We lend science equipment to secondary schools and want a table-top demonstrator of daylight piped indoors: a two-axis sun tracker carrying a six-lens daylight collector. Teachers will use the first units this school year, and their comments will change the later ones.

1. Five units a year.
2. The six lenses together catch at least 250 cm² of direct sunlight.
3. The sunlight itself must reach a small lamp up to 3 m away, with no electricity at the lamp.
4. It follows the sun unattended from the horizon to overhead and over 240° of azimuth. It swings back across that range within 90 s and stays put when power fails.
5. Height at most 450 mm. Turning parts, light cables apart, stay inside a 480 mm circle. Mass under 3 kg, as one teacher carries it.
6. It bolts to our bench plates: eight M4 holes on an 80 mm circle.
7. Supply is our 12 V adapter with a 5.5 × 2.1 mm barrel plug; draw at most 6 W.
8. Clock and site are set without removing the lenses, using our 5 V serial lead with its 3.5 mm stereo plug.
9. Pupils lean on things. 100 N down on the collector's housing, midway across it, or sideways on its support at the height of the tilt axis, must break nothing. It may move.
10. Used dry, on a sunny sill or terrace. If tracking stops in full sun, nothing may scorch.
11. Cost about €1,800 per unit over the first five, everything included.
12. The maker is a general prototype workshop whose suppliers cover casting, moulding, welding, printing, sheet work, machining, gear cutting, painting and circuit boards.

**Design reasoning**

**What the sun and the pupils ask**

A lens of 110 mm focal length makes a 1 mm image of the sun. If a 3 mm light guide receives it, the image may wander 1 mm to each side, which is 0.5° of aim. The sun moves only a quarter of a degree a minute, so the drives work in short steps. Precision and holding matter more than speed.

The other load cases are a 100 N push and a stalled tracker. Each lens gathers about 5 W (88.2 × 57.2 mm at 1,000 W/m²) into that small spot.

**Strands instead of rods**

Light has to leave a moving head. A solid 3 mm acrylic guide bent to R22 would strain by 1.5/22 = 7 %. Thirty 0.5 mm strands strain by 0.25/22 = 1.1 %, so each lens feeds such a bundle. Three bundles share a 6 mm black sleeve, and two sleeves run to the lamp. The lens corners lie 52.6 mm off centre, so light enters within 26°, which acrylic strands accept.

**One arm, not a fork**

A fork would hold the box from both sides. It fits: its second upright would end about 165 mm from the azimuth axis. But it adds a tube, a corner joint and a bearing set, and the box could no longer slide in from the side with its hub already built. One side is enough. With 100 N at the box's centre, 147 mm from the middle of the tilt bearings, and bearings 20.7 mm apart, each carries about 710 N plus its share of the load. A 20 × 32 × 7 ball bearing stands over 2 kN at rest.

The tilt axis lies 232 mm above the bench. At that height the back of the box passes about 10 mm above the azimuth motor.

**Two identical joints**

Azimuth and elevation share every piece of drive and bearing, so the shop makes ten of each instead of two sets of five. Two flanged bearings sit in the broad walls of a 40 × 25 × 2.5 aluminium tube. A hollow 7075 shaft runs through them, and its 16 mm bore passes the wires. A spacer and a ring nut clamp the inner rings.

The head weighs an estimated 1.35 kg, centred 45 mm off the tilt axis: 0.6 N·m at the zenith. The 0.2 kg light cable hangs at most 145 mm away and adds 0.28 N·m, so 0.9 N·m covers both peaks together. A 37 mm gearmotor gives 1 N·m at 1.5 rpm. Mounted on the axis it would leave 0.73 N·m after the joint's 0.27 N·m of drag, too little, and it would block the wires. Beside the axis, through 40:80 teeth, it gives 1 × 2 × 0.95 − 0.27 = 1.6 N·m at 4.5°/s.

The drag comes from a wave spring pressing an acetal washer on a bearing's outer ring. It keeps the joint still within the play of the gears. The sun sensor rides on the head, beyond that play, and steers it out.

**When a pupil pushes**

100 N on the rim, 162 mm from the tilt axis, is 16 N·m, or 8 N·m at a gearbox that bears 2. So the pinion is held only by friction. A 250 N disc spring presses its web between two linings: 250 × 2 × 0.33 × 9.05 mm = 1.5 N·m. The joint gives way at about 3.4 N·m. Spring force and friction scatter, so each clutch must be measured to slip between the motor's 1 N·m and the gearbox's 2.

It then turns until a 4 mm pin in the wheel meets a screw head on the tube, 3° beyond the working range. A sideways push of 100 N, 115 mm from the azimuth axis, leaves (11.5 − 3.4)/0.025 = 325 N on that pin. Bending 4 mm above the wheel, it sees about 205 MPa, which steel takes. A push down on the rim's edge at the zenith, where head and cable add their 0.9 N·m, is worse: (16.2 + 0.9 − 3.4)/0.025 = 548 N and about 350 MPa on the elevation pin, close to the limit of a soft dowel. It must become a hardened one; the model still has the soft. A reed sensor and a magnet give each axis its home position again.

Bare gear teeth would close on a finger with up to 1.5/0.016 = 94 N before the clutch slips, so each pinion wears a printed cover. A plate across the whole pair has no room, as the clutch ends 0.9 mm short of the tilt bar. The cover's floor therefore leaves the clutch nut free and ends at the wheel's rim, and two posts fill the wedges between the gears, 0.8 mm from the teeth. The only way left to the closing teeth is the 7 mm gap between wheel and tube, more than 20 mm deep. Two M3 screws hold the cover to the tube, and the wheel slides in past it.

**A box that holds the focus**

Six Fresnel lenses are bonded to one acrylic pane. Two dowels register pane, rim and tub, and let the front go on one way up only. A plate 49 mm behind the tilt axis carries six threaded brass holders, each set to its own lens's focus.

The tub needs posts, ribs, pads and a hatch. A mould would put its whole price on a handful of boxes, and folded sheet would need every post added. Printed nylon has them built in and can change between batches, so the €1,800 aim and the teachers' comments both point to it. Two-millimetre walls and melted-in inserts suit the process.

One lens also serves the sun sensor. A shade with four 2 mm eyes lies where the beam has narrowed to 22.3 × 14.5 mm, one eye on each corner. An error lights one side and darkens the other. That lens loses about an eighth of its light.

For a stalled tracker, the focal plate, sensor shade and board guard are bright aluminium, and foil lines the walls. The leads in the box wear aluminised sleeving. An infrared-reflecting film on the pane takes some heat off the strands. Whether their tips, in focus all day, stay below the 70 °C or so that acrylic fibre bears must be tested before release.

**Making five of each**

- Arms: sawn from stock tube and milled on four sides; no casting or welding fixture.
- Flange, column, shafts, clutch hubs, spacers, nuts, holders and outlets: turned from bar.
- Wheels and pinions: turned, then hobbed on their bores.
- Corner block, tilt bar and rim: milled from plate or bar.
- Shelf, switch bracket and guard: laser-cut 5052 with one fold each. Other plates, strips, pane, gasket and washers are cut flat.
- Tub, rear cover and lamp body: printed in PA12 and painted white.
- Gear covers: printed in PA12 and dyed black.
- Controller and sun sensor boards: etched FR4, soldered.
- Flange, column, arms, tilt bar and shelf: anodised black, a trade missing from the maker's list; a supplier must be found.

Bought parts include gearmotors with encoders, bearings, lenses, linings, springs, reed sensors, switch, sockets, fibre and fasteners.

**Wires inside, light outside**

The supply enters the column and rises through the azimuth shaft. It passes behind the gearbox, climbs through the bored corner block and enters the head through the tilt shaft. Motor and sensor leads join it on the way. PVC liners and grommets cover the edges.

The light cables are too stiff for that path. They hang in a loop behind the head for elevation, pass an eye on the upright and a clamp near the azimuth axis, and leave a bight on the sill for azimuth. They are laid out for bends of R50 or more.

**Building and servicing**

Pedestal first, then the azimuth wheel and shaft. The lower arm goes on complete with its drive and gear cover, followed by the upright. The tilt hub, shelf, box and controller are joined on the bench, where all floor screws are open, then slid into the upright and locked with one ring nut. The front follows. With the sensor locked on the sun, each fibre holder is centred through the rear hatch. The serial socket sits in the box's floor, so the lenses stay on.

**Check against the brief**

- Five a year: met; no piece needs a mould or die.
- Light area: met. The lenses measure 303 cm². The rim's edge shades the outer four and the sensor shade takes its part, leaving about 285 cm².
- Lamp at 3 m: it has no electrical part; its light is to be tested. The light cables are cut to the site; the short ones laid out here put the lamp 0.4 m from the azimuth axis, and the light lost over 3 m is unmeasured.
- Range: met at the joints, 0 to 90° and 270°. Holding the aim within 0.5° unattended, and the light cables' loops over the whole range, are to be tested.
- Return: met, 60 s for the full 270°.
- Holding without power: to be tested; it relies on the 3000:1 gearbox.
- Height: met, 407 mm at the worst tilt. Circle: met, 425 mm at the zenith.
- Mass: estimated at 2.3 to 2.6 kg without gear covers, light cables and lamp. The covers add 0.02 kg and the cables 0.2 kg, which at worst leaves 3 − 2.6 − 0.02 − 0.2 = 0.18 kg for the lamp; to be weighed.
- Bench plate: met, eight 4.5 mm holes on 80 mm. One lies under the switch bracket, with 22 mm of headroom, and needs a short angled key. Unscrewed, a small push tips it, onto a pupil or off the sill, so it must never stand among pupils unless bolted to a bench plate that is itself held fast.
- Supply: the plug is met. Running draw is 2 × 0.15 A × 12 V + 0.75 W = 4.4 W plus converter loss. With both motors at their 0.21 A limit it is 5.8 W plus that loss, right at the line: to be tested.
- Serial lead: the 3.5 mm stereo socket is met. The software that sets clock and site isn't in the model and must be written and tried.
- 100 N down: 36 MPa in the lower arm and 43 MPa in the upright, both at the motor opening, where 6061-T6 yields at 240, and about 60 MPa in the shelf, where 5052-H32 yields at 160: met there. At the zenith, a push on the rim's edge also twists the lower arm with 16 N·m. That, the elevation stop pin and the printed tub are to be tested.
- 100 N sideways: the pin holds, but the motor opening weakens the lower arm in twist: to be tested.
- Stalled in full sun: to be tested. The controller's front is left bare, where the beam is still wide.
- Dry use: met. The box is not rain-tight and the drives are exposed. The gear covers keep fingers from the closing teeth, but the wheels' faces are bare. Their stop pins pass 2 mm under the tube's edge with up to (1.5 × 2 × 0.95 − 0.27)/0.025 = 103 N, plus up to 0.9/0.025 = 36 N from the head and cable as they turn to the zenith, and can nip a finger laid on the wheel. As the head sinks to the horizon, the tilt bar's edge passes 1.4 mm from the elevation gear cover and can nip a finger held beside it, 30 mm from the axis, with up to 2.58/0.03 = 86 N. Before any unit goes to a school, these faces must be covered too, for which room above the pins is still to be found, and the bar's path must be guarded; the model has neither.
- Cost: not costed; quotes must be set against the €1,800 before release. Shared joints, stock tube, printed housings and the absence of tooling serve it.

design.py (build123d, millimetres) builds the pieces and their assembly, and ends with product, the parts list, where each made piece names the folder of its shop programs. Its other words: bodies: what moves as one, the first standing still; joins: how the copies of a body hold; joints: a tree, each at 0 in the pose drawn; holds_by: the pair that keeps a setting, or hand, or load; flexible: thin and springy; couples: gears, screws, belts and cables; cables: drawn only; order: each copy with the way it comes from, and how far; show: about six seconds of the product at work; stands: false if it is held, hung or bolted down; mounted: what a wall, door or bench holds; beside: lies by the product; yearly: how many are made in a year; spec: the ratings, loads, sizes and flows of such a product; drives: what moves each axis; tools: tool points with their payload. Part 1 of 3:

FILE: design.py
"""Two-axis sun tracker with a six-lens daylight collector."""
import math

from build123d import *


POSE_PAN, POSE_TILT = 6, 16
PAN_TRAVEL, TILT_TRAVEL = 135, 90

# Screw holes: clearance, wide clearance where a printed piece is met, tap drill
CLEAR = {2: 2.4, 3: 3.4, 4: 4.5, 5: 5.5}
WIDE = {3: 3.8, 4: 5}
TAP_DRILL = {2.5: 2.05, 3: 2.5, 4: 3.3, 5: 4.2}
EDGE, FINE_EDGE, LEAD_IN, PRESS, GLUE_GAP = 0.4, 0.3, 0.7, 0.02, 0.1

# Pedestal
FLANGE_D, FLANGE_T, FLANGE_PCD, FLANGE_HOLES = 95, 4, 80, 8
FLANGE_BORE, FLANGE_SPIGOT, SPIGOT_PLAY, FOOT_PCD, FOOT_SINK = 32, 2, 0.05, 44.5, 6.9
COLUMN_D, COLUMN_H = 51, 52
COLUMN_BORE, COLUMN_ROOM, FOOT_THREAD, FOOT_DRILL = 38, 42, 8, 11
INLET_D, INLET_Z, INLET_ANGLE = 7, 32, 211
SWITCH_L, SWITCH_W, SWITCH_H, SWITCH_X, SWITCH_Z, SWITCH_THROW = 22, 7, 8, 37, 24, 4
SWITCH_SCREWS, SWITCH_WIRE_UP = 15, 5.5
BRACKET_T, BRACKET_W, BRACKET_REACH, BRACKET_DROP = 1.5, 22, 17, 13
FLAT_X, FLAT_H, BRACKET_SCREWS, BRACKET_SCREW_DROP = 24, 16, 9, 8.5

# Arms. In a joint's frame the axis is z, the tube lies from z = 0 to TUBE_H, the wheel below it and the motor toward -x.
TUBE_W, TUBE_H, TUBE_WALL = 40, 25, 2.5
NOSE, ARM_L, UPRIGHT_L, UPRIGHT_X = 26, 132, 131, 115
POCKET_D, NOTCH_W, NOTCH_H, NOTCH_CORNER, SIGHT_D, SIGHT_Z = 37.6, 9, 10, 3.5, 6, 16
LOOM_SLOT_X, BYPASS_X, LOOM_SLOT_L, LOOM_SLOT_W = -85, -30, 28, 12
WIRE_HOLE, DIVE_X, DIVE_Y, BLUE_X, BLUE_Z = 9, -29, -9, -38, 14.5
GROMMET_LIP, LINER_WALL, LINER_L = 1.5, 1, 61
BLOCK_PLAY, BLOCK_H, BLOCK_BORE, BLOCK_SPIGOT_D, BLOCK_SPIGOT_H, BLOCK_CORNER = 0.5, 30, 12, 16, 2, 1.5
BLOCK_SCREWS, BLOCK_THREAD, BLOCK_DRILL, BLOCK_CROSS_Z, ACCESS_D = 25, 12, 15, 24, 9.5
GUIDE_T, GUIDE_X, GUIDE_EYE_Y, GUIDE_EYE_D, GUIDE_BORDER, GUIDE_SCREWS = 3, -89, 49, 20, 5, (-2, 12)
CLAMP_X, CLAMP_Z, CLAMP_SLOPE, CLAMP_W, CLAMP_REACH, CLAMP_STRAP = 19, 7, 15, 9, 13, 1
CLAMP_BORE = 11  # squeezes the two light cables, which lie side by side

# Joint, the same for both axes
MODULE, WHEEL_TEETH, PINION_TEETH, BACKLASH = 0.8, 80, 40, 0.04  # numbers of teeth
CENTRES = MODULE * (WHEEL_TEETH + PINION_TEETH) / 2
WHEEL_GAP, WHEEL_FACE, HUB_D, HUB_H = 7, 9, 41, 4
HUB_PCD, DOWEL_D, DOWEL_L, DOWEL_CLEAR = 32, 3, 20, 3.1
SHAFT_D, SHAFT_BORE, SHAFT_PITCH, SHAFT_FLANGE_T, SHAFT_PILOT, PILOT_PLAY = 20, 16, 1, 2.5, 4, 0.02  # journal 20 h5, a push fit
SHOULDER_D, RELIEF_D, RELIEF_W, SHAFT_THREAD_L = 23.5, 18.6, 2, 5.5
BEARING_D, BEARING_W, BEARING_FLANGE_D, BEARING_FLANGE_T, INNER_RING_D = 32, 7, 35, 1.5, 23.8  # F6804
SPACER_BORE, SPOT_D, SPOT_DEPTH = 20.1, 35.6, 0.3  # spot faces for the flanges, whatever the raw tube measures
BEARING_FLOAT = 0.3  # the spacer holds the flange under the ring nut off its spot face, so that the nut's force never passes the balls
# Drag: a wave spring of 89 N presses an acetal washer on a bearing's outer ring; its 0.27 N m keep the joint still within the play of the gears
DRAG_D, DRAG_BORE, DRAG_T, COLLAR_T, WAVE_FREE, WAVE_FITTED = 31.4, 24.2, 1.5, 2, 3.8, 2
RING_D, RING_H, RING_LAND, RING_MOUTH, RING_SCREW_Z, SPANNER_DEPTH = 36, 6, 0.5, 22, 3.2, 3
PINION_FACE = 9.5
PINION_BORE, PINION_WEB, PINION_RECESS_D = 12, 2.5, 24.5
# Slip clutch: a disc spring of 250 N holds the pinion's web between two linings; it slips at 1.5 N m, over the motor's 1 and under the 2 that its gearbox bears
CLUTCH_D, CLUTCH_T, CLUTCH_GAP, CLUTCH_SCREW, CLUTCH_PLAY = 24, 6, 0.3, 4, 0.04
CLUTCH_L, CLUTCH_THREAD, CLUTCH_AF, CLUTCH_NUT_AF, CLUTCH_NUT_H, FINE_PITCH = 9.3, 10, 8.5, 14, 3, 0.75
LINING_T, PRESSURE_T, SLIP_FIT = 0.8, 1, 0.2
DISC_D, DISC_T, DISC_FREE, DISC_FITTED = 20, 0.5, 1.15, 0.7  # DIN 2093 C20
GEARBOX_D, GEARBOX_L, CAN_D, CAN_L, ENCODER_L = 37, 35, 31, 17, 6
MOTOR_OFFSET = 7
MOTOR_SHAFT_D, MOTOR_SHAFT_L, MOTOR_FLAT, MOTOR_BOSS_D, MOTOR_BOSS_L, MOTOR_PCD = 6, 21, 2.5, 12, 6, 31  # the face of 37 mm gearboxes
PLUG_W, PLUG_T, PLUG_L, PLUG_IN, PLUG_RIB = 13.8, 4.5, 10, 3, 0.03  # JST PH, 6-way
STOP_R, STOP_D, STOP_L, STOP_OUT, STOP_HEAD_D, OVERTRAVEL = 25, 4, 12, 5, 7, 3
MAGNET_D, MAGNET_POCKET, MAGNET_T, MAGNET_R, HOME_LEAD = 6, 6.1, 3, 24, 15
REED_L, REED_W, REED_T, REED_SCREWS, REED_SCREW_Z, REED_THREAD = 23, 14, 6, 14, 11, 2.5
# Gear cover: its floor passes between the pinion and the tilt bar, its feet between the stop pins' path and the wheel's rim
HOOD_GAP, HOOD_WALL, HOOD_H, HOOD_FLOOR, HOOD_BORE, HOOD_MOUTH, HOOD_RELIEF = 0.8, 2, 18.6, 1.5, 19, 22, 2
HOOD_FOOT, HOOD_END, HOOD_ACCESS, HOOD_HOLES = 3, 23, 6.6, [(-27.5, -14.5), (-27.5, 14.5)]

MOTOR_X = -CENTRES - MOTOR_OFFSET
STACK = WHEEL_GAP + WHEEL_FACE + HUB_H
ARM_Z = FLANGE_T + COLUMN_H + STACK
AXIS_Z = ARM_Z + TUBE_H + UPRIGHT_L
BEARING_FOOT = SPOT_DEPTH - BEARING_FLANGE_T
BEARING_TOP = TUBE_H - BEARING_FOOT + BEARING_FLOAT
SPACER_Z = BEARING_FOOT + BEARING_W
SPACER_L = BEARING_TOP - BEARING_W - SPACER_Z
COLLAR_TOP = SPACER_L - DRAG_T - WAVE_FITTED
PINION_RECESS_H = (PINION_FACE - PINION_WEB) / 2
CLUTCH_Z = TUBE_WALL - MOTOR_BOSS_L - CLUTCH_GAP - CLUTCH_T
JOURNAL_L = PINION_WEB + 1.5 * LINING_T
CLUTCH_THREAD_END = JOURNAL_L + 1.6 * FINE_PITCH
PRESSURE_Z = -PINION_WEB - 2 * LINING_T - PRESSURE_T
BLOCK_X, BLOCK_Y = TUBE_H - 2 * TUBE_WALL - BLOCK_PLAY, TUBE_W - 2 * TUBE_WALL - BLOCK_PLAY
BLOCK_FACE = TUBE_H / 2 - TUBE_WALL  # the upright's outer wall is clamped to it; the play lies on the other sides
BLOCK_MIDDLE = (BLOCK_FACE - BLOCK_X / 2, 0)
STOP_FREE = 180 - OVERTRAVEL - round(math.degrees((STOP_D + STOP_HEAD_D) / 2 / STOP_R))
PAN_STOPS = (STOP_FREE - PAN_TRAVEL, PAN_TRAVEL - STOP_FREE)
TILT_STOPS = (STOP_FREE - TILT_TRAVEL, -STOP_FREE)
# Home is the low end of each range. The magnet ends HOME_LEAD short of its reed, which so closes once and stays closed: open means "run down", closed "run up"
MAGNET_ANGLES = (90 - HOME_LEAD - PAN_TRAVEL, 90 + HOME_LEAD)

# Tilt bar and shelf
BAR_W, BAR_T, BAR_TOP, BAR_DROP, BAR_CORNER = 32, 8, 20, 86, 3
BAR_ROWS, BAR_SCREWS, BAR_PILOT = (41, 57, 73), 18, 4.5  # three heights for the shelf
SHELF_T, SHELF_W, SHELF_DROP = 4, 92, 23
SHELF_L, SHELF_CORNER, SHELF_WINDOW = 128, 8, (62, 56)

# Head. In its frame x runs along the tilt axis, y up the lens panel and z toward the sun, from the tilt axis.
HEAD_X, HEAD_UP = 32, 59
TUB_W, TUB_H, TUB_CORNER, TUB_EDGE, TUB_BACK, TUB_MOUTH = 194, 170, 10, 5, -82, 59
TUB_WALL, PAD_W, PAD_T, BOSS_D, INSERT_D, INSERT_L = 2, 10, 5, 9, 4, 5
GROMMET_HOLE, HATCH_W, HATCH_H, HATCH_CORNER = 18, 108, 136, 8
COVER_W, COVER_H, COVER_DEPTH, COVER_SCREWS, GLAND_X, GLAND_HOLE = 134, 156, 26, (122, 60), 38, 12.4
WALL_SCREWS_Y, WALL_SCREWS_Z = (12, -18), -4
CLIP_BORE, CLIP_W, CLIP_REACH, CLIP_STRAP = 5, 8, 9, 0.5
FOIL_T, FOIL_W, FOIL_BACK, FOIL_GAP = 0.1, 75, -62, 0.5
PORT_D, PORT_L, PORT_BODY_D, PORT_BODY_L, PORT_Z = 6, 4.5, 8, 12, -68
PIN_Y, PIN_PAD_Y, PIN_PRESS, PIN_PLAY, PANE_SLOT = 71, 76, 0.05, 0.05, 4.5  # two dowels register lenses, rim and tub
RIM_W, RIM_H, RIM_T, RIM_LIP, RIM_PLAY, RIM_CORNER = 210, 206, 16, 8, 0.4, 1.5
WINDOW_W, WINDOW_H, WINDOW_CORNER, SIDE_SCREWS = 180, 166, 6, 124
FRAME_W, FRAME_H, STRIP_W, STRIP_T, MITRE_GAP, FRAME_PITCH = 204, 200, 13, 1.5, 0.2, 56
PANE_T, FILM_T, PANE_HOLE, FRAME_PILOT = 2, 0.1, 4, 2.3
GASKET_T, GASKET_W, GASKET_HOLE, PANE_SPACER_D, PANE_SPACER_L = 3, 12, 5.2, 5, 2  # sponge, squeezed by a third down to the spacers
CELL_W, CELL_H, LENS_T, LENS_GAP = 89, 58, 1.5, 0.8
# Each lens feeds a bundle of 30 acrylic strands of 0.5, which bear bends of R10; its tip takes the whole of the sun's 1 mm image within 0.5 degrees
FOCAL_LENGTH, FIBRE_D, LIGHT_CABLE_D, LIGHT_BEND = 110, 3, 6, 50  # three bundles in each black sleeve
FRESNEL_PITCH = 4
PLATE_W, PLATE_H, PLATE_T, PLATE_Z, PLATE_CORNER, PLATE_SCREWS, HOLDER_HOLE = 156, 146, 1.2, -49, 6, (144, 132), 8.5
HOLDER_D, HOLDER_L, HOLDER_NOSE, HOLDER_AF, HOLDER_FLATS, HOLDER_MOUTH = 6, 23, 1, 5, 3, 3.7
OUTLET_D, OUTLET_L, OUTLET_HEAD_D, OUTLET_HEAD_L, OUTLET_RELIEF = 10, 10, 14, 10, (8.9, 2)
LAMP_W, LAMP_H, LAMP_L, LAMP_CORNER, LAMP_WALL, LAMP_BACK, LAMP_LIP, OUTLET_PITCH = 60, 40, 36, 10, 2, 3, 1, 22
FLOOR_T, FLOOR_CORNER, FLOOR_SCREWS_X, FLOOR_SCREWS_Y, FLOOR_X, FLOOR_W = 1.5, 5, (-76, 10), 38, (-84, 62), 90
FLOOR_WINDOWS, CLINCH_HOLE, STANDOFF_HOLE, STANDOFF_L = ((-52, -14, 40, 28), (16, 0, 60, 40)), 5.4, 4.2, 6
BOARD_W, BOARD_H, BOARD_T, BOARD_AT, BOARD_SCREWS = 84, 60, 1.6, (16, -4), (76, 52)
GUARD_T, GUARD_X, GUARD_Y, GUARD_DROP, GUARD_CORNER = 1, (-74, 46), (20, 48), 6.5, 3  # on the controller's board
SENSOR_W, SENSOR_TAB, SENSOR_BORE, SENSOR_SCREWS, SENSOR_POST, EYE_D = 36, 10, 18, 28, 30, 2
SHADE_T, SHADE_GAP, SHADE_BORE, SHADE_EAVES = 1.5, 7, 22, 5
DIFFUSER_D, DIFFUSER_T = 4, 0.5
# Mouths of the controller's sockets: supply, two motors, two home sensors, sun sensor, service port
SOCKETS = {"J1": (-42, -16.5), "J2": (-42, -3), "J3": (-42, 12.2), "J4": (-28, 30), "J5": (-18, 30), "J6": (-2, 30), "J7": (16, 30)}
SENSOR_SOCKET = (0, SENSOR_W / 2 + SENSOR_TAB)
TERMINAL_PITCH, SENSOR_PIN_SPAN = 5, 12  # plus is the rear pole of J1; 5 V and ground are the outer pins of both sensor sockets, 5 V toward +x
SUPPLY_D, WIRE_D, SIGNAL_D, WIRE_BEND, FREE_BEND, WIRE_PITCH = 1.8, 1.3, 2, 6.3, 40, 2.1
TIE_D, TIE_TAIL = 1.5, 5
JACK_D, JACK_L = 11, 35

BAR_FACE = -UPRIGHT_X + TUBE_H / 2 + STACK + BAR_T
SHELF_X = BAR_FACE - HEAD_X
SHELF_SCREW_Z = TUB_H / 2 - HEAD_UP + SHELF_T - BAR_ROWS[0]
RIM_FRONT = TUB_MOUTH + RIM_LIP
SIDE_SCREW_Z = (RIM_FRONT - RIM_T + TUB_MOUTH) / 2
PANE_Z = RIM_FRONT + PANE_SPACER_L
STRIP_Z = PANE_Z + PANE_T
TIP_Z = STRIP_Z + LENS_T - FOCAL_LENGTH
SHADE_Z = PLATE_Z + SENSOR_POST + BOARD_T + SHADE_GAP
BEAM_SHARE = (SHADE_Z + SHADE_T / 2 - TIP_Z) / FOCAL_LENGTH  # the beam at the shade is that much of its lens
COVER_BACK = TUB_BACK - COVER_DEPTH - TUB_WALL
GLAND_MOUTH, GLAND_NOSE = COVER_BACK + 8, COVER_BACK - 22
CELLS = [(i * CELL_W / 2, j * CELL_H) for i in (-1, 1) for j in (-1, 0, 1)]
SENSOR_CELL = CELLS[1]
FRAME_HOLES = [(k * FRAME_PITCH, s * (FRAME_H - STRIP_W) / 2) for s in (-1, 1) for k in (-1, 0, 1)] + [(s * (FRAME_W - STRIP_W) / 2, k * FRAME_PITCH) for s in (-1, 1) for k in (-1, 0, 1)]
FLOOR_HOLES = [(x, s * FLOOR_SCREWS_Y) for x in FLOOR_SCREWS_X for s in (-1, 1)]
COVER_HOLES = [(s * COVER_SCREWS[0] / 2, k * COVER_SCREWS[1]) for s in (-1, 1) for k in (-1, 0, 1)]
PIN_HOLES = [(s * (TUB_W - TUB_WALL - PAD_T) / 2, PIN_Y) for s in (-1, 1)]
PORT_X = BOARD_AT[0] + SOCKETS["J7"][0]
UP = (Align.CENTER, Align.CENTER, Align.MIN)
DOWN = (Align.CENTER, Align.CENTER, Align.MAX)


def polar(radius, angle):
    return radius * math.cos(math.radians(angle)), radius * math.sin(math.radians(angle))


def corners(width, height, at=(0, 0)):
    return [(at[0] + i * width / 2, at[1] + j * height / 2) for i in (-1, 1) for j in (-1, 1)]


HUB_HOLES = [polar(HUB_PCD / 2, 45 + 90 * k) for k in range(4)]
DOWEL_HOLE = (-HUB_PCD / 2, 0)
FOOT_HOLES = [polar(FOOT_PCD / 2, 45 + 90 * k) for k in range(4)]
MOUNT_HOLES = [polar(FLANGE_PCD / 2, 360 / FLANGE_HOLES * k) for k in range(FLANGE_HOLES)]
GEARBOX_HOLES = [polar(MOTOR_PCD / 2, 90 + 60 * k) for k in range(6)]
MOTOR_HOLES = GEARBOX_HOLES[:4]
STOP_HOLES = [polar(STOP_R, a) for a in PAN_STOPS + TILT_STOPS]
MAGNET_HOLES = [polar(MAGNET_R, a) for a in MAGNET_ANGLES]
SENSOR_HOLES = corners(SENSOR_SCREWS, SENSOR_SCREWS)
EYES = corners(*[round((side - LENS_GAP) * BEAM_SHARE, 1) for side in (CELL_W, CELL_H)])
# in the guard's own frame, whose x runs from its lip toward the board's back
GUARD_HOLES = [(BOARD_SCREWS[1] / 2 - GUARD_Y[0], (sum(GUARD_X) + s * BOARD_SCREWS[0]) / 2) for s in (-1, 1)]


def half_section(points):
    """The (radius, z) outline of a turned piece."""
    with BuildSketch(Plane.XZ) as section:
        Polygon(*points, align=None)
    return section.sketch


def blind_hole(d, depth, drill, drill_depth):
    """A tapped hole from z = 0 downward, with the drilled hole and its point below the thread."""
    point = drill / 2 / math.tan(math.radians(70))
    with BuildPart() as hole:
        revolve(half_section([(0, 0), (0, -drill_depth - point), (drill / 2, -drill_depth), (drill / 2, -depth), (d / 2, -depth), (d / 2, 0)]), Axis.Z)
    return hole.part


def gear_outline(teeth):
    """Involute spur teeth, 20 degrees, with a tooth on +x."""
    pitch = MODULE * teeth / 2
    base, root, tip = pitch * math.cos(math.radians(20)), pitch - 1.25 * MODULE, pitch + MODULE
    involute = lambda r: math.sqrt(max(r / base, 1) ** 2 - 1) - math.acos(min(base / r, 1))
    half = lambda r: math.degrees((math.pi * MODULE / 2 - BACKLASH) / (2 * pitch) + involute(pitch) - involute(r))
    with BuildSketch() as outline:
        with BuildLine():
            for k in range(teeth):
                a, step = k * 360 / teeth, 360 / teeth
                ThreePointArc(*[polar(r, a - half(r)) for r in (root, pitch, tip)])
                Line(polar(tip, a - half(tip)), polar(tip, a + half(tip)))
                ThreePointArc(*[polar(r, a + half(r)) for r in (tip, pitch, root)])
                Line(polar(root, a + half(root)), polar(root, a + step - half(root)))
        make_face()
    return outline.sketch


def folded_section(length, drop, thickness):
    """A sheet that lies on z = 0 along +x, with a leg folded down at x = 0; inner radius one thickness."""
    with BuildSketch(Plane.XZ) as section:
        Polygon((0, thickness), (0, thickness - drop), (thickness, thickness - drop), (thickness, 0), (length, 0), (length, thickness), align=None)
        fillet(section.vertices().sort_by_distance((0, thickness, 0))[0], 2 * thickness)
        fillet(section.vertices().sort_by_distance((thickness, 0, 0))[0], thickness)
    return section.sketch


# ---------------------------------------------------------------- pedestal

def make_base_flange():
    with BuildPart() as flange:
        Cylinder(FLANGE_D / 2, FLANGE_T, align=UP)
        chamfer(flange.edges().filter_by(GeomType.CIRCLE), EDGE)
        Cylinder((COLUMN_BORE - SPIGOT_PLAY) / 2, FLANGE_T + FLANGE_SPIGOT, align=UP)
        chamfer(flange.edges().sort_by(Axis.Z)[-1], EDGE)
        Hole(FLANGE_BORE / 2)
        with Locations(*MOUNT_HOLES):
            Hole(CLEAR[4] / 2)
        with Locations(*[Location((x, y, 0), (180, 0, 0)) for x, y in FOOT_HOLES]):
            CounterSinkHole(CLEAR[3] / 2, FOOT_SINK / 2, counter_sink_angle=90)
    return flange.part


def make_column():
    foot_hole = blind_hole(3, FOOT_THREAD, TAP_DRILL[3], FOOT_DRILL)
    with BuildPart() as column:
        Cylinder(COLUMN_D / 2, COLUMN_H, align=UP)
        Cylinder(COLUMN_BORE / 2, COLUMN_ROOM, align=UP, mode=Mode.SUBTRACT)
        Hole(SHAFT_D / 2)
        rims = column.edges().filter_by(GeomType.CIRCLE).group_by(Axis.Z)
        chamfer(rims[0] + rims[-1], EDGE)
        with Locations((0, 0, COLUMN_H)), Locations(*HUB_HOLES):
            Hole(2, COLUMN_H - COLUMN_ROOM)
        with Locations((*DOWEL_HOLE, COLUMN_H)):
            Hole((DOWEL_D - PRESS) / 2, COLUMN_H - COLUMN_ROOM)
        with Locations(*[Location((x, y, 0), (180, 0, 0)) for x, y in FOOT_HOLES]):
            add(foot_hole, mode=Mode.SUBTRACT)
        # supply inlet
        with Locations(Rot(0, 0, INLET_ANGLE) * Location((0, 0, INLET_Z), (0, 90, 0))):
            Cylinder(INLET_D / 2, COLUMN_D, align=UP, mode=Mode.SUBTRACT)
        # flat, tapped holes and wire hole for the main switch
        with Locations((FLAT_X, 0, SWITCH_Z - BRACKET_DROP / 2)):
            Box(COLUMN_D, COLUMN_D, FLAT_H, align=(Align.MIN, Align.CENTER, Align.CENTER), mode=Mode.SUBTRACT)
        with BuildSketch(Plane.YZ):
            with Locations(*[(s * BRACKET_SCREWS / 2, SWITCH_Z - BRACKET_SCREW_DROP) for s in (-1, 1)]):
                Circle(1.5)
            with Locations((0, SWITCH_Z + SWITCH_WIRE_UP)):
                Circle(INLET_D / 2)
        extrude(amount=COLUMN_D, mode=Mode.SUBTRACT)
    return column.part


def make_switch_bracket():
    with BuildPart() as bracket:
        extrude(folded_section(BRACKET_REACH, BRACKET_DROP, BRACKET_T), BRACKET_W / 2, both=True)
        with Locations(*[(SWITCH_X - FLAT_X, s * SWITCH_SCREWS / 2) for s in (-1, 1)]):
            Hole(CLEAR[2] / 2)
        with Locations(Plane.YZ), Locations(*[(s * BRACKET_SCREWS / 2, BRACKET_T - BRACKET_SCREW_DROP) for s in (-1, 1)]):
            Hole(CLEAR[3] / 2)
    return bracket.part


def make_main_switch():
    with BuildPart() as switch:
        Box(SWITCH_W, SWITCH_L, SWITCH_H, align=UP)
        with Locations((SWITCH_W / 2, SWITCH_THROW / 2 - 4, SWITCH_H / 2)):
            Box(4, 8.1 + SWITCH_THROW, 5.1, mode=Mode.SUBTRACT)
        with Locations(*[(0, s * SWITCH_SCREWS / 2) for s in (-1, 1)]):
            Cylinder(1, 5, align=UP, mode=Mode.SUBTRACT)
    return switch.part


def make_switch_slider():
    with BuildPart() as slider:
        with Locations((SWITCH_W / 2 - 1.95, -4, SWITCH_H / 2)):
            Box(6.5, 8, 5, align=(Align.MIN, Align.CENTER, Align.CENTER))
        fillet(slider.faces().sort_by(Axis.X)[-1].edges(), 1)
    return slider.part


# ---------------------------------------------------------------- joint

def make_hollow_shaft():
    bore, seat, pilot, lead = SHAFT_BORE / 2, SHAFT_D / 2, (SHAFT_D - PILOT_PLAY) / 2, LEAD_IN
    foot, top, flange_top = -STACK - SHAFT_PILOT, BEARING_TOP + SHAFT_THREAD_L, SHAFT_FLANGE_T - WHEEL_GAP
    with BuildPart() as shaft:
        revolve(half_section([
            (bore, foot + lead), (bore + lead, foot), (pilot - EDGE, foot), (pilot, foot + EDGE), (pilot, -WHEEL_GAP),
            (HUB_D / 2, -WHEEL_GAP), (HUB_D / 2, flange_top), (SHOULDER_D / 2, flange_top), (SHOULDER_D / 2, BEARING_FOOT),
            (seat, BEARING_FOOT), (seat, BEARING_TOP - RELIEF_W), (RELIEF_D / 2, BEARING_TOP - RELIEF_W), (RELIEF_D / 2, BEARING_TOP),
            (seat, BEARING_TOP), (seat, top - lead), (seat - lead, top), (bore + lead, top), (bore, top - lead)]), Axis.Z)
        with Locations(*HUB_HOLES):
            Hole(CLEAR[4] / 2)
        with Locations(DOWEL_HOLE):
            Hole(DOWEL_CLEAR / 2)
    return shaft.part


def make_wheel():
    with BuildPart() as wheel:
        extrude(gear_outline(WHEEL_TEETH), -WHEEL_FACE)
        Cylinder(HUB_D / 2, WHEEL_FACE + HUB_H, align=DOWN)
        Hole(SHAFT_D / 2)
        chamfer(wheel.edges().filter_by(GeomType.CIRCLE).filter_by(lambda e: abs(e.radius - SHAFT_D / 2) < 0.01), EDGE)
        with Locations(*HUB_HOLES):
            Hole(CLEAR[4] / 2)
        with Locations(DOWEL_HOLE):
            Hole(DOWEL_CLEAR / 2)
        with Locations(*STOP_HOLES):
            Hole((STOP_D - PRESS) / 2)
        with Locations(*MAGNET_HOLES):
            Hole(MAGNET_POCKET / 2, MAGNET_T)
    return wheel.part


def make_pinion():
    with BuildPart() as pinion:
        extrude(gear_outline(PINION_TEETH), -PINION_FACE)
        with Locations((0, 0, 0), (0, 0, -PINION_FACE)):
            Cylinder(PINION_RECESS_D / 2, 2 * PINION_RECESS_H, mode=Mode.SUBTRACT)
        Hole(PINION_BORE / 2)
        chamfer(pinion.edges().filter_by(GeomType.CIRCLE).filter_by(lambda e: abs(e.radius - PINION_BORE / 2) < 0.01), FINE_EDGE)
    return pinion.part


def make_clutch_hub():
    """Its friction face lies on z = 0; below it the pinion's journal and the thread, whose flats key the pressure plate."""
    bore, rim, journal, shank = MOTOR_SHAFT_D / 2, CLUTCH_D / 2, (PINION_BORE - CLUTCH_PLAY) / 2, CLUTCH_THREAD / 2
    with BuildPart() as hub:
        revolve(half_section([
            (bore, -CLUTCH_L), (shank - EDGE, -CLUTCH_L), (shank, EDGE - CLUTCH_L), (shank, -JOURNAL_L), (journal - FINE_EDGE, -JOURNAL_L), (journal, FINE_EDGE - JOURNAL_L),
            (journal, 0), (rim, 0), (rim, CLUTCH_T - FINE_EDGE), (rim - FINE_EDGE, CLUTCH_T), (bore, CLUTCH_T)]), Axis.Z)
        with Locations(*[(0, s * (CLUTCH_AF + shank) / 2, -JOURNAL_L) for s in (-1, 1)]):
            Box(CLUTCH_THREAD, shank, CLUTCH_L, align=DOWN, mode=Mode.SUBTRACT)
        with Locations(Location((0, 0, CLUTCH_T / 2), (0, 90, 0))):
            Cylinder(CLUTCH_SCREW / 2, CLUTCH_D, align=UP, mode=Mode.SUBTRACT)
    return hub.part


def make_pressure_plate():
    with BuildSketch() as keyhole:
        Circle((CLUTCH_THREAD + SLIP_FIT) / 2)
        Rectangle(CLUTCH_D, CLUTCH_AF + SLIP_FIT, mode=Mode.INTERSECT)
    with BuildPart() as plate:
        Cylinder(CLUTCH_D / 2, PRESSURE_T, align=UP)
        extrude(keyhole.sketch, PRESSURE_T, mode=Mode.SUBTRACT)
    return plate.part


def make_disc_spring():
    """As fitted: its rim on the pressure plate, its bore on the nut."""
    bore, rim, land = (CLUTCH_THREAD + SLIP_FIT) / 2, DISC_D / 2, DISC_T
    with BuildPart() as disc:
        revolve(half_section([(rim, 0), (rim - land, 0), (bore, DISC_T - DISC_FITTED), (bore, -DISC_FITTED), (bore + land, -DISC_FITTED), (rim, -DISC_T)]), Axis.Z)
    return disc.part


def make_bearing_spacer():
    """Its collar seats the wave spring of the drag."""
    with BuildPart() as spacer:
        Cylinder(SHOULDER_D / 2, SPACER_L, align=UP)
        Hole(SPACER_BORE / 2)
        chamfer(spacer.edges().filter_by(GeomType.CIRCLE), FINE_EDGE)
        with BuildSketch(Plane.XY.offset(COLLAR_TOP)):
            Circle(DRAG_D / 2)
            Circle(SHOULDER_D / 2, mode=Mode.SUBTRACT)
        extrude(amount=-COLLAR_T)
    return spacer.part


def make_drag_washer():
    with BuildPart() as washer:
        Cylinder(DRAG_D / 2, DRAG_T, align=UP)
        Hole(DRAG_BORE / 2)
    return washer.part


def make_ring_nut():
    bore, rim, mouth = SHAFT_D / 2, RING_D / 2, (RING_MOUTH - SHAFT_D) / 2
    with BuildPart() as ring:
        revolve(half_section([
            (bore, 0), (SHOULDER_D / 2, 0), (SHOULDER_D / 2, RING_LAND), (rim - EDGE, RING_LAND), (rim, RING_LAND + EDGE),
            (rim, RING_H - LEAD_IN), (rim - LEAD_IN, RING_H), (bore + mouth, RING_H), (bore, RING_H - mouth)]), Axis.Z)
        # set screw, and a hole for the hook spanner opposite
        with Locations(Location((0, 0, RING_SCREW_Z), (0, 90, 0))):
            Cylinder(1.5, RING_D, align=UP, mode=Mode.SUBTRACT)
        with Locations(Location((-rim, 0, RING_SCREW_Z), (0, -90, 0))):
            Hole(TAP_DRILL[3] / 2, SPANNER_DEPTH)
    return ring.part


def make_bearing_outer():
    with BuildPart() as ring:
        Cylinder(BEARING_D / 2, BEARING_W, align=UP)
        chamfer(ring.edges().sort_by(Axis.Z)[-1], 0.3)
        Cylinder(BEARING_FLANGE_D / 2, BEARING_FLANGE_T, align=UP)
        Hole(INNER_RING_D / 2 + 0.05)
        with Locations((0, 0, 0), (0, 0, BEARING_W)):
            Cylinder(BEARING_D / 2 - 1.5, 0.6, mode=Mode.SUBTRACT)
    return ring.part


def make_gearmotor():
    with BuildPart() as motor:
        Cylinder(GEARBOX_D / 2, GEARBOX_L, align=UP)
        chamfer(motor.edges().filter_by(GeomType.CIRCLE), 0.6)
        Cylinder(CAN_D / 2, GEARBOX_L + CAN_L, align=UP)
        with Locations((MOTOR_OFFSET, 0)):
            Cylinder(MOTOR_BOSS_D / 2, MOTOR_BOSS_L, align=DOWN)
            Cylinder(MOTOR_SHAFT_D / 2 + 0.02, 16, mode=Mode.SUBTRACT)
        with Locations(*GEARBOX_HOLES):
            Cylinder(1.5, 5, align=UP, mode=Mode.SUBTRACT)
    return motor.part


def make_motor_shaft():
    with BuildPart() as shaft:
        with Locations((0, 0, -MOTOR_SHAFT_L)):
            Cylinder(MOTOR_SHAFT_D / 2 - 0.01, MOTOR_SHAFT_L + 8, align=UP)
        chamfer(shaft.edges().sort_by(Axis.Z)[0], EDGE)
        with Locations((MOTOR_FLAT, 0, -MOTOR_BOSS_L - EDGE)):
            Box(MOTOR_SHAFT_D, MOTOR_SHAFT_D, MOTOR_SHAFT_L, align=(Align.MIN, Align.CENTER, Align.MAX), mode=Mode.SUBTRACT)
    return shaft.part


def make_encoder():
    with BuildPart() as cap:
        Cylinder(CAN_D / 2, ENCODER_L, align=UP)
        fillet(cap.edges().sort_by(Axis.Z)[-1], 1.5)
        with Locations((CAN_D / 2 - PLUG_IN, 0, ENCODER_L - PLUG_T - 0.5)):
            Box(PLUG_L, PLUG_W, PLUG_T, align=(Align.MIN, Align.CENTER, Align.MIN), mode=Mode.SUBTRACT)
    return cap.part


def make_motor_plug():
    with BuildPart() as plug:
        Box(PLUG_L, PLUG_W + 2 * PLUG_RIB, PLUG_T, align=(Align.MIN, Align.CENTER, Align.MIN))
        chamfer(plug.edges().filter_by(Axis.Z).group_by(Axis.X)[-1], 2.5)
    return plug.part


def make_home_sensor():
    with BuildPart() as reed:
        Box(REED_L, REED_W, REED_T / 2, align=(Align.CENTER, Align.MIN, Align.MIN))
        Box(REED_L, REED_W / 2, REED_T, align=(Align.CENTER, Align.MIN, Align.MIN))
        with Locations(*[(s * REED_SCREWS / 2, REED_SCREW_Z) for s in (-1, 1)]):
            Hole(1.6)
    return reed.part


def make_gear_cover():
    """Hoods the pinion and fills the wedges between it and the wheel, which slides in past it; the floor leaves the clutch's nut free."""
    wheel, pinion = (MODULE * (teeth / 2 + 1) + HOOD_GAP for teeth in (WHEEL_TEETH, PINION_TEETH))
    rim, room = pinion + HOOD_WALL, HOOD_H - HOOD_FLOOR
    with BuildPart() as cover:
        with BuildSketch():
            with Locations((-CENTRES, 0)):
                Circle(rim)
                Rectangle(CENTRES - HOOD_END, 2 * rim, align=(Align.MIN, Align.CENTER))
            Circle(STOP_R + STOP_D / 2 + HOOD_GAP, mode=Mode.SUBTRACT)
        extrude(amount=-HOOD_H)
        with Locations((0, 0, -HOOD_FOOT)):
            Cylinder(wheel, HOOD_H, align=DOWN, mode=Mode.SUBTRACT)
        with Locations((-CENTRES, 0, 0)):
            Cylinder(pinion, room, align=DOWN, mode=Mode.SUBTRACT)
            Cylinder(HOOD_BORE / 2, HOOD_H, align=DOWN, mode=Mode.SUBTRACT)
            Box(CENTRES, HOOD_MOUTH, room, align=(Align.MIN, Align.CENTER, Align.MAX), mode=Mode.SUBTRACT)
            # room for the heads of the motor screws
            Box(CENTRES, TUBE_W, HOOD_RELIEF, align=(Align.MAX, Align.CENTER, Align.MAX), mode=Mode.SUBTRACT)
        with Locations(*HOOD_HOLES):
            Hole(WIDE[3] / 2)
        with Locations(*[(x, y, -HOOD_FOOT) for x, y in HOOD_HOLES]):
            Cylinder(HOOD_ACCESS / 2, HOOD_H, align=DOWN, mode=Mode.SUBTRACT)
    return cover.part


# ---------------------------------------------------------------- arms

def side(y):
    """A tube's side wall: the sketch's x and y are the joint's x and z."""
    return Plane.XZ.offset(-y)


def joint_tube(length):
    """What both arms share: bearing seats, motor pocket and the holes for stop, gear cover, sensor and loom."""
    with BuildPart() as tube:
        with BuildSketch(Plane.YZ.offset(-length)), Locations((0, TUBE_H / 2)):
            Rectangle(TUBE_W, TUBE_H)
            Rectangle(TUBE_W - 2 * TUBE_WALL, TUBE_H - 2 * TUBE_WALL, mode=Mode.SUBTRACT)
        extrude(amount=length + NOSE)
        Hole((BEARING_D - PRESS) / 2)
        with Locations((0, 0, 0), (0, 0, TUBE_H)):
            Cylinder(SPOT_D / 2, 2 * SPOT_DEPTH, mode=Mode.SUBTRACT)
        seats = tube.edges().filter_by(GeomType.CIRCLE).filter_by(lambda e: e.radius < BEARING_D / 2).group_by(Axis.Z)
        chamfer(seats[0] + seats[-1], FINE_EDGE)
        with Locations((MOTOR_X, 0, TUBE_WALL)):
            Cylinder(POCKET_D / 2, TUBE_H, align=UP, mode=Mode.SUBTRACT)
        with BuildSketch():
            with Locations((MOTOR_X, 0)), Locations(*MOTOR_HOLES):
                Circle(CLEAR[3] / 2)
            with Locations((-CENTRES, 0)):
                Circle((MOTOR_BOSS_D + SPIGOT_PLAY) / 2)
            with Locations(*HOOD_HOLES):
                Circle(1.5)
            with Locations((-STOP_R, 0)):
                Circle(CLEAR[4] / 2)
        extrude(amount=TUBE_WALL, mode=Mode.SUBTRACT)
        with BuildSketch(side(TUBE_W / 2)):
            with Locations(*[(s * REED_SCREWS / 2, REED_SCREW_Z) for s in (-1, 1)]):
                Circle(REED_THREAD / 2)
            with Locations((LOOM_SLOT_X, TUBE_H / 2)):
                SlotOverall(LOOM_SLOT_L, LOOM_SLOT_W)
        extrude(amount=TUBE_WALL, mode=Mode.SUBTRACT)
    return tube.part


def make_lower_arm():
    tube = joint_tube(ARM_L)
    with BuildPart() as arm:
        add(tube)
        with BuildSketch(Plane.XY.offset(TUBE_H)):
            with Locations((-UPRIGHT_X, 0)):
                Circle(BLOCK_SPIGOT_D / 2)
            with Locations(*[(-UPRIGHT_X, s * BLOCK_SCREWS / 2) for s in (-1, 1)]):
                Circle(CLEAR[5] / 2)
            with Locations((DIVE_X, DIVE_Y)):
                Circle(WIRE_HOLE / 2)
        extrude(amount=-TUBE_WALL, mode=Mode.SUBTRACT)
        with Locations(*[(-UPRIGHT_X, s * BLOCK_SCREWS / 2) for s in (-1, 1)]):
            Cylinder(ACCESS_D / 2, TUBE_WALL, align=UP, mode=Mode.SUBTRACT)
        with BuildSketch(side(TUBE_W / 2)):
            with Locations((BYPASS_X, TUBE_H / 2)):
                SlotOverall(LOOM_SLOT_L, LOOM_SLOT_W)
            with Locations((CLAMP_X, CLAMP_Z)):
                Circle(1.5)
        extrude(amount=TUBE_WALL, mode=Mode.SUBTRACT)
        with BuildSketch(side(-TUBE_W / 2)):
            with Locations((MOTOR_X, TUBE_H)):
                RectangleRounded(NOTCH_W, 2 * NOTCH_H, NOTCH_CORNER)
            with Locations((BLUE_X, BLUE_Z)):
                Circle(WIRE_HOLE / 2)
        extrude(amount=-TUBE_WALL, mode=Mode.SUBTRACT)
    return arm.part


def make_upright():
    tube = joint_tube(UPRIGHT_L)
    with BuildPart() as upright:
        add(tube)
        with Locations(*[(BLOCK_CROSS_Z - UPRIGHT_L, s * BLOCK_SCREWS / 2, TUBE_H) for s in (-1, 1)]):
            Cylinder(CLEAR[4] / 2, TUBE_WALL, align=DOWN, mode=Mode.SUBTRACT)
        with Locations(*[(GUIDE_X, y) for y in GUIDE_SCREWS]):
            Cylinder(1.5, TUBE_WALL, align=UP, mode=Mode.SUBTRACT)
        with BuildSketch(side(-TUBE_W / 2)), Locations((MOTOR_X, SIGHT_Z)):
            Circle(SIGHT_D / 2)
        extrude(amount=-TUBE_WALL, mode=Mode.SUBTRACT)
    return upright.part


def make_corner_block():
    foot_hole, side_hole = (blind_hole(d, BLOCK_THREAD, TAP_DRILL[d], BLOCK_DRILL) for d in (5, 4))
    with BuildPart() as block:
        with BuildSketch(), Locations(BLOCK_MIDDLE):
            RectangleRounded(BLOCK_X, BLOCK_Y, BLOCK_CORNER)
        extrude(amount=BLOCK_H)
        Cylinder((BLOCK_SPIGOT_D - SPIGOT_PLAY) / 2, BLOCK_SPIGOT_H, align=DOWN)
        Hole(BLOCK_BORE / 2)
        chamfer(block.faces().sort_by(Axis.Z)[-1].edges() + block.faces().sort_by(Axis.Z)[0].edges(), EDGE)
        with Locations(*[Location((0, s * BLOCK_SCREWS / 2, 0), (180, 0, 0)) for s in (-1, 1)]):
            add(foot_hole, mode=Mode.SUBTRACT)
        with Locations(Plane.YZ.offset(BLOCK_FACE)), Locations(*[(s * BLOCK_SCREWS / 2, BLOCK_CROSS_Z) for s in (-1, 1)]):
            add(side_hole, mode=Mode.SUBTRACT)
    return block.part


def make_cable_guide():
    """Its eye keeps the light cables off the upright and the gears."""
    with BuildPart() as guide:
        with BuildSketch() as outline:
            with Locations((0, (GUIDE_SCREWS[0] + GUIDE_EYE_Y) / 2)):
                SlotCenterToCenter(GUIDE_EYE_Y - GUIDE_SCREWS[0], 3 * GUIDE_BORDER, rotation=90)
            with Locations((0, GUIDE_EYE_Y)):
                Circle(GUIDE_EYE_D / 2 + GUIDE_BORDER)
            fillet(outline.vertices().filter_by_position(Axis.Y, GUIDE_SCREWS[1], GUIDE_EYE_Y - GUIDE_BORDER), GUIDE_BORDER)
        extrude(amount=GUIDE_T)
        with Locations((0, GUIDE_EYE_Y)):
            Hole(GUIDE_EYE_D / 2)
        with Locations(*[(0, y) for y in GUIDE_SCREWS]):
            Hole(CLEAR[3] / 2)
    return guide.part


def make_tilt_bar():
    with BuildPart() as bar:
        with BuildSketch(), Locations(((BAR_TOP - BAR_DROP) / 2, 0)):
            RectangleRounded(BAR_TOP + BAR_DROP, BAR_W, BAR_CORNER)
        extrude(amount=-BAR_T)
        CounterBoreHole(SHAFT_BORE / 2, SHAFT_D / 2, BAR_PILOT)
        chamfer(bar.faces().sort_by(Axis.Z)[-1].edges() + bar.faces().sort_by(Axis.Z)[0].edges(), FINE_EDGE)
        with Locations(*HUB_HOLES, *[(-row, s * BAR_SCREWS / 2) for row in BAR_ROWS for s in (-1, 1)]):
            Hole(2)
        with Locations(DOWEL_HOLE):
            Hole((DOWEL_D - PRESS) / 2)
    return bar.part


def make_shelf():
    with BuildPart() as shelf:
        extrude(folded_section(SHELF_L, SHELF_DROP, SHELF_T), SHELF_W / 2, both=True)
        fillet(shelf.edges().filter_by(Axis.Z).group_by(Axis.X)[-1] + shelf.edges().filter_by(Axis.X).group_by(Axis.Z)[0], SHELF_CORNER)
        with BuildSketch():
            with Locations((sum(FLOOR_SCREWS_X) / 2 - SHELF_X, 0)):
                RectangleRounded(*SHELF_WINDOW, SHELF_CORNER)
            with Locations((-SHELF_X, 0)), Locations(*FLOOR_HOLES):
                Circle(CLEAR[4] / 2)
        extrude(amount=SHELF_T, mode=Mode.SUBTRACT)
        with Locations(Plane.YZ), Locations(*[(s * BAR_SCREWS / 2, SHELF_SCREW_Z) for s in (-1, 1)]):
            Hole(CLEAR[4] / 2)
    return shelf.part


# ---------------------------------------------------------------- head

def side_screws(width, height):
    """Places of the eight side screws on a box of that size, z pointing out: four at the sides, then four at top and bottom."""
    sides = [Location((s * width / 2, k * SIDE_SCREWS / 2, SIDE_SCREW_Z), (0, 90 * s, 0)) for s in (-1, 1) for k in (-1, 1)]
    return sides + [Location((k * SIDE_SCREWS / 2, s * height / 2, SIDE_SCREW_Z), (-90 * s, 0, 0)) for s in (-1, 1) for k in (-1, 1)]


def wall_screws():
    """Places of the two screws in the tub's near wall, z pointing in and x to the back."""
    return [Location((-TUB_W / 2, y, WALL_SCREWS_Z), (0, 90, 0)) for y in WALL_SCREWS_Y]


def make_tub():
    inside, pad_start = TUB_BACK + TUB_WALL, (SIDE_SCREWS - PAD_W) / 2
    with BuildPart() as tub:
        with BuildSketch(Plane.XY.offset(TUB_BACK)):
            RectangleRounded(TUB_W, TUB_H, TUB_CORNER)
        extrude(amount=TUB_MOUTH - TUB_BACK)
        fillet(tub.faces().sort_by(Axis.Z)[0].edges(), TUB_EDGE)
        offset(amount=-TUB_WALL, openings=tub.faces().sort_by(Axis.Z)[-1])
        # pads for the side screws; the upper two take the dowels, which the blank lower two turn away if the front is upside down
        with BuildSketch(Plane.XY.offset(TUB_MOUTH)):
            with Locations(*corners(TUB_W - TUB_WALL * 1.5 - PAD_T, PIN_PAD_Y + pad_start)):
                Rectangle(PAD_T + TUB_WALL / 2, PIN_PAD_Y - pad_start)
            with Locations(*corners(SIDE_SCREWS, TUB_H - 2 * TUB_WALL - PAD_T)):
                Rectangle(PAD_W, PAD_T)
        extrude(amount=-PAD_W)
        with Locations(*side_screws(TUB_W, TUB_H)):
            Cylinder(INSERT_D / 2, TUB_WALL + PAD_T, align=DOWN, mode=Mode.SUBTRACT)
        with Locations((0, 0, TUB_MOUTH)), Locations(*PIN_HOLES):
            Hole((DOWEL_D + PIN_PLAY) / 2, PAD_W)
        # posts of the focal plate, each ribbed to the side wall
        rib = (TUB_W - PLATE_SCREWS[0]) / 2 - TUB_WALL / 2
        with BuildSketch(Plane.XY.offset(inside)):
            with Locations(*corners(*PLATE_SCREWS)):
                Circle(BOSS_D / 2)
            with Locations(*corners(PLATE_SCREWS[0] + rib, PLATE_SCREWS[1])):
                Rectangle(rib, TUB_WALL)
        extrude(amount=PLATE_Z - inside)
        with Locations((0, 0, PLATE_Z)), Locations(*corners(*PLATE_SCREWS)):
            Cylinder(INSERT_D / 2, INSERT_L + 3, align=DOWN, mode=Mode.SUBTRACT)
        # hatch and the bosses of its cover
        with Locations((0, 0, TUB_BACK)), Locations(*COVER_HOLES):
            Cylinder(BOSS_D / 2, INSERT_L + 2, align=UP)
            Cylinder(INSERT_D / 2, INSERT_L + 2, align=UP, mode=Mode.SUBTRACT)
        with BuildSketch(Plane.XY.offset(TUB_BACK)):
            RectangleRounded(HATCH_W, HATCH_H, HATCH_CORNER)
        extrude(amount=TUB_WALL, mode=Mode.SUBTRACT)
        # loom entry on the tilt axis, the clips' screw holes, and the screw holes and service port in the floor
        with Locations(Location((-TUB_W / 2, -HEAD_UP, 0), (0, 90, 0))):
            Cylinder(GROMMET_HOLE / 2, TUB_WALL, align=UP, mode=Mode.SUBTRACT)
        with Locations(*wall_screws()):
            Cylinder(WIDE[3] / 2, TUB_WALL, align=UP, mode=Mode.SUBTRACT)
        with Locations(Location((0, -TUB_H / 2, 0), (-90, 0, 0))):
            with Locations(*FLOOR_HOLES):
                Cylinder(WIDE[4] / 2, TUB_WALL, align=UP, mode=Mode.SUBTRACT)
            with Locations((PORT_X, -PORT_Z)):
                Cylinder(PORT_D / 2 + SLIP_FIT, TUB_WALL, align=UP, mode=Mode.SUBTRACT)
    return tub.part


def make_wall_foil():
    """Lines the walls where a focus wanders when tracking stops, and spreads its heat; trimmed round floor plate, ribs, grommet and screws."""
    width, height, corner = TUB_W - 2 * TUB_WALL, TUB_H - 2 * TUB_WALL, TUB_CORNER - TUB_WALL
    with BuildPart() as foil:
        with BuildSketch(Plane.XY.offset(FOIL_BACK)):
            RectangleRounded(width, height, corner)
            RectangleRounded(width - 2 * FOIL_T, height - 2 * FOIL_T, corner - FOIL_T, mode=Mode.SUBTRACT)
        extrude(amount=FOIL_W)
        with Locations((sum(FLOOR_X) / 2, -height / 2, 0)):
            Box(FLOOR_X[1] - FLOOR_X[0] + 2 * FOIL_GAP, TUB_WALL, FLOOR_W + 2 * FOIL_GAP, mode=Mode.SUBTRACT)
        with Locations((0, 0, PLATE_Z + FOIL_GAP)), Locations(*corners(width, PLATE_SCREWS[1])):
            Box(TUB_WALL, TUB_WALL + 2 * FOIL_GAP, FOIL_W, align=DOWN, mode=Mode.SUBTRACT)
        with Locations(Location((-width / 2, -HEAD_UP, 0), (0, 90, 0))):
            Cylinder(GROMMET_HOLE / 2 + GROMMET_LIP + FOIL_GAP, TUB_WALL, mode=Mode.SUBTRACT)
        with Locations(*wall_screws()):
            Cylinder(WIDE[3] / 2, 2 * TUB_WALL, align=UP, mode=Mode.SUBTRACT)
    return foil.part


def make_rear_cover():
    """Deep enough for the outer bundles to reach the glands in bends of R22, twice what their strands need."""
    with BuildPart() as cover:
        with BuildSketch():
            RectangleRounded(HATCH_W + 2 * TUB_WALL, HATCH_H + 2 * TUB_WALL, HATCH_CORNER + TUB_WALL)
        extrude(amount=-COVER_DEPTH - TUB_WALL)
        fillet(cover.faces().sort_by(Axis.Z)[0].edges(), TUB_EDGE)
        offset(amount=-TUB_WALL, openings=cover.faces().sort_by(Axis.Z)[-1])
        with BuildSketch():
            RectangleRounded(COVER_W, COVER_H, HATCH_CORNER)
            RectangleRounded(HATCH_W, HATCH_H, HATCH_CORNER, mode=Mode.SUBTRACT)
        extrude(amount=-TUB_WALL)
        with Locations(*COVER_HOLES):
            Hole(WIDE[3] / 2)
        with Locations((-GLAND_X, 0), (GLAND_X, 0)):
            Hole(GLAND_HOLE / 2)
    return cover.part


def make_rim():
    with BuildPart() as rim:
        with BuildSketch(Plane.XY.offset(RIM_FRONT)):
            RectangleRounded(RIM_W, RIM_H, RIM_CORNER)
            RectangleRounded(WINDOW_W, WINDOW_H, WINDOW_CORNER, mode=Mode.SUBTRACT)
        extrude(amount=-RIM_T)
        with BuildSketch(Plane.XY.offset(TUB_MOUTH)):
            RectangleRounded(TUB_W + 2 * RIM_PLAY, TUB_H + 2 * RIM_PLAY, TUB_CORNER + RIM_PLAY)
        extrude(amount=-RIM_T, mode=Mode.SUBTRACT)
        with Locations(*FRAME_HOLES):
            Hole(FRAME_PILOT / 2)
        with Locations(*PIN_HOLES):
            Hole((DOWEL_D - PIN_PRESS) / 2)
        with Locations(*side_screws(RIM_W, RIM_H)):
            Cylinder(WIDE[3] / 2, (RIM_H - TUB_H) / 2, align=DOWN, mode=Mode.SUBTRACT)
    return rim.part


def make_gasket():
    """Cushions the pane and keeps dust off it; the box is not rain-tight and breathes through the loom's grommet."""
    with BuildPart() as gasket:
        with BuildSketch():
            Rectangle(FRAME_W, FRAME_H)
            RectangleRounded(FRAME_W - 2 * GASKET_W, FRAME_H - 2 * GASKET_W, 1, mode=Mode.SUBTRACT)
            with Locations(*FRAME_HOLES):
                Circle(GASKET_HOLE / 2, mode=Mode.SUBTRACT)
            with Locations(*PIN_HOLES):
                Circle((DOWEL_D + SLIP_FIT) / 2, mode=Mode.SUBTRACT)
        extrude(amount=GASKET_T)
    return gasket.part


def make_pane():
    """A hole and a slot set it on the dowels, and let it swell."""
    with BuildPart() as pane:
        Box(FRAME_W, FRAME_H, PANE_T, align=UP)
        with Locations(*FRAME_HOLES):
            Hole(PANE_HOLE / 2)
        with BuildSketch():
            with Locations(PIN_HOLES[0]):
                Circle((DOWEL_D + SLIP_FIT) / 2)
            with Locations(PIN_HOLES[1]):
                SlotOverall(PANE_SLOT, DOWEL_D + SLIP_FIT)
        extrude(amount=PANE_T, mode=Mode.SUBTRACT)
    return pane.part


def make_heat_filter():
    """Turns the infrared back, which would soften the fibres behind their tips."""
    with BuildPart() as film:
        Box(2 * CELL_W, 3 * CELL_H, FILM_T, align=DOWN)
    return film.part


def strip_corners(length):
    end = length / 2 - MITRE_GAP
    return [(-end, -STRIP_W / 2), (end, -STRIP_W / 2), (end - STRIP_W, STRIP_W / 2), (STRIP_W - end, STRIP_W / 2)]


def strip(length):
    with BuildPart() as mitred:
        with BuildSketch():
            Polygon(*strip_corners(length), align=None)
            with GridLocations(FRAME_PITCH, 1, 3, 1):
                Circle(CLEAR[3] / 2, mode=Mode.SUBTRACT)
        extrude(amount=STRIP_T)
    return mitred.part


def make_long_strip():
    return strip(FRAME_W)


def make_short_strip():
    return strip(FRAME_H)


def make_lens():
    """Bonded to the pane by its smooth side, grooves toward the sun."""
    rings = math.ceil(math.hypot(CELL_W, CELL_H) / 2 / FRESNEL_PITCH)
    facets = [p for k in range(rings) for p in ((k * FRESNEL_PITCH, LENS_T), ((k + 1) * FRESNEL_PITCH, LENS_T - 0.1 - 0.6 * k / rings))]
    with BuildPart() as lens:
        revolve(half_section([*facets, (rings * FRESNEL_PITCH, 0), (0, 0)]), Axis.Z)
        Box(CELL_W - LENS_GAP, CELL_H - LENS_GAP, 4 * LENS_T, mode=Mode.INTERSECT)
    return lens.part

def make_focal_plate():
    with BuildPart() as plate:
        with BuildSketch():
            RectangleRounded(PLATE_W, PLATE_H, PLATE_CORNER)
        extrude(amount=PLATE_T)
        with Locations(*CELLS):
            Hole(HOLDER_HOLE / 2)
        with Locations(*corners(*PLATE_SCREWS)):
            Hole(WIDE[3] / 2)
        with Locations(SENSOR_CELL), Locations(*SENSOR_HOLES):
            Hole(STANDOFF_HOLE / 2)
    return plate.part


def make_fibre_holder():
    """Its front nut is set on the bench to the lens's measured focal length; through the hatch it is slid onto the focus and locked by the rear nut."""
    bore, mouth, rim = (FIBRE_D + GLUE_GAP) / 2, HOLDER_MOUTH / 2, HOLDER_D / 2
    with BuildPart() as holder:
        revolve(half_section([
            (bore, 0), (bore, mouth - bore - HOLDER_L), (mouth, -HOLDER_L), (rim - EDGE, -HOLDER_L), (rim, EDGE - HOLDER_L), (rim, -HOLDER_NOSE), (rim - HOLDER_NOSE, 0)]), Axis.Z)
        with Locations(*[(0, s * (HOLDER_AF + rim) / 2, -HOLDER_L) for s in (-1, 1)]):
            Box(HOLDER_D, rim, HOLDER_FLATS, align=UP, mode=Mode.SUBTRACT)
    return holder.part


def make_light_outlet():
    bore, rim, head, (relief_d, relief_w) = (LIGHT_CABLE_D + GLUE_GAP) / 2, OUTLET_D / 2, OUTLET_HEAD_D / 2, OUTLET_RELIEF
    with BuildPart() as outlet:
        revolve(half_section([
            (bore, -OUTLET_L), (rim - LEAD_IN, -OUTLET_L), (rim, LEAD_IN - OUTLET_L), (rim, -relief_w), (relief_d / 2, -relief_w), (relief_d / 2, 0),
            (head, 0), (head, OUTLET_HEAD_L), (bore, OUTLET_HEAD_L)]), Axis.Z)
    return outlet.part


def make_lamp_body():
    """Stands where the light is wanted; the outlets enter its back, and the opal window lies in its mouth."""
    with BuildPart() as body:
        with BuildSketch():
            RectangleRounded(LAMP_W, LAMP_H, LAMP_CORNER)
        extrude(amount=LAMP_L)
        fillet(body.faces().sort_by(Axis.Z)[0].edges(), LAMP_WALL)
        for wall, floor in ((LAMP_WALL, LAMP_BACK), (LAMP_LIP, LAMP_L - PANE_T)):
            with BuildSketch(Plane.XY.offset(floor)):
                RectangleRounded(LAMP_W - 2 * wall, LAMP_H - 2 * wall, LAMP_CORNER - wall)
            extrude(amount=LAMP_L, mode=Mode.SUBTRACT)
        with GridLocations(OUTLET_PITCH, 1, 2, 1):
            Hole(OUTLET_D / 2 + SLIP_FIT)
    return body.part


def make_lamp_window():
    inset = LAMP_LIP + SLIP_FIT
    with BuildPart() as window:
        with BuildSketch():
            RectangleRounded(LAMP_W - 2 * inset, LAMP_H - 2 * inset, LAMP_CORNER - inset)
        extrude(amount=PANE_T)
    return window.part


def make_floor_plate():
    with BuildPart() as plate:
        with BuildSketch():
            with Locations((sum(FLOOR_X) / 2, 0)):
                RectangleRounded(FLOOR_X[1] - FLOOR_X[0], FLOOR_W, FLOOR_CORNER)
            for x, y, width, height in FLOOR_WINDOWS:
                with Locations((x, y)):
                    RectangleRounded(width, height, FLOOR_CORNER, mode=Mode.SUBTRACT)
        extrude(amount=FLOOR_T)
        with Locations(*FLOOR_HOLES):
            Hole(CLINCH_HOLE / 2)
        with Locations(*corners(*BOARD_SCREWS, BOARD_AT)):
            Hole(STANDOFF_HOLE / 2)
    return plate.part


def make_controller_board():
    with BuildPart() as board:
        Box(BOARD_W, BOARD_H, BOARD_T, align=UP)
        with Locations(*corners(*BOARD_SCREWS)):
            Hole(1.6)
    return board.part


def make_board_guard():
    """Roofs the controller's rear sockets and their leads, which lie near the focal plane."""
    with BuildPart() as guard:
        extrude(folded_section(GUARD_Y[1] - GUARD_Y[0], GUARD_DROP, GUARD_T), (GUARD_X[1] - GUARD_X[0]) / 2, both=True)
        fillet(guard.edges().filter_by(Axis.Z).group_by(Axis.X)[-1], GUARD_CORNER)
        with Locations(*GUARD_HOLES):
            Hole(CLEAR[3] / 2)
    return guard.part


def make_sensor_board():
    with BuildPart() as board:
        with Locations((0, SENSOR_TAB / 2)):
            Box(SENSOR_W, SENSOR_W + SENSOR_TAB, BOARD_T, align=UP)
        Hole(SENSOR_BORE / 2)
        with Locations(*SENSOR_HOLES):
            Hole(1.6)
    return board.part


def make_sensor_shade():
    """Passes the beam to its fibre, but for the four corners. An eye lies on each corner and is a quarter lit on aim, so that any error lights
    one side and darkens the other, out to 15 degrees across and 10 up and down. Its eaves shield the board and its socket."""
    with BuildPart() as shade:
        with BuildSketch(), Locations((0, SENSOR_TAB / 2)):
            RectangleRounded(SENSOR_W + 2 * SHADE_EAVES, SENSOR_W + SENSOR_TAB + 2 * SHADE_EAVES, SHADE_EAVES)
        extrude(amount=SHADE_T)
        Hole(SHADE_BORE / 2)
        with Locations(*EYES):
            Hole(EYE_D / 2)
        with Locations(*SENSOR_HOLES):
            Hole(CLEAR[3] / 2)
    return shade.part


# ---------------------------------------------------------------- standard parts

def screw(d, length, head_d, head_h, domed=True):
    with BuildPart() as part:
        Cylinder(head_d / 2, head_h, align=UP)
        fillet(part.edges().sort_by(Axis.Z)[-1], head_h * (0.8 if domed else 0.1))
        Cylinder(d / 2, length, align=DOWN)
        with BuildSketch(Plane.XY.offset(head_h)):
            RegularPolygon(0.33 * d, 6)
        extrude(amount=-head_h / 2, mode=Mode.SUBTRACT)
    return part.part


def button_screw(d, length):
    return screw(d, length, 1.9 * d, 0.55 * d)
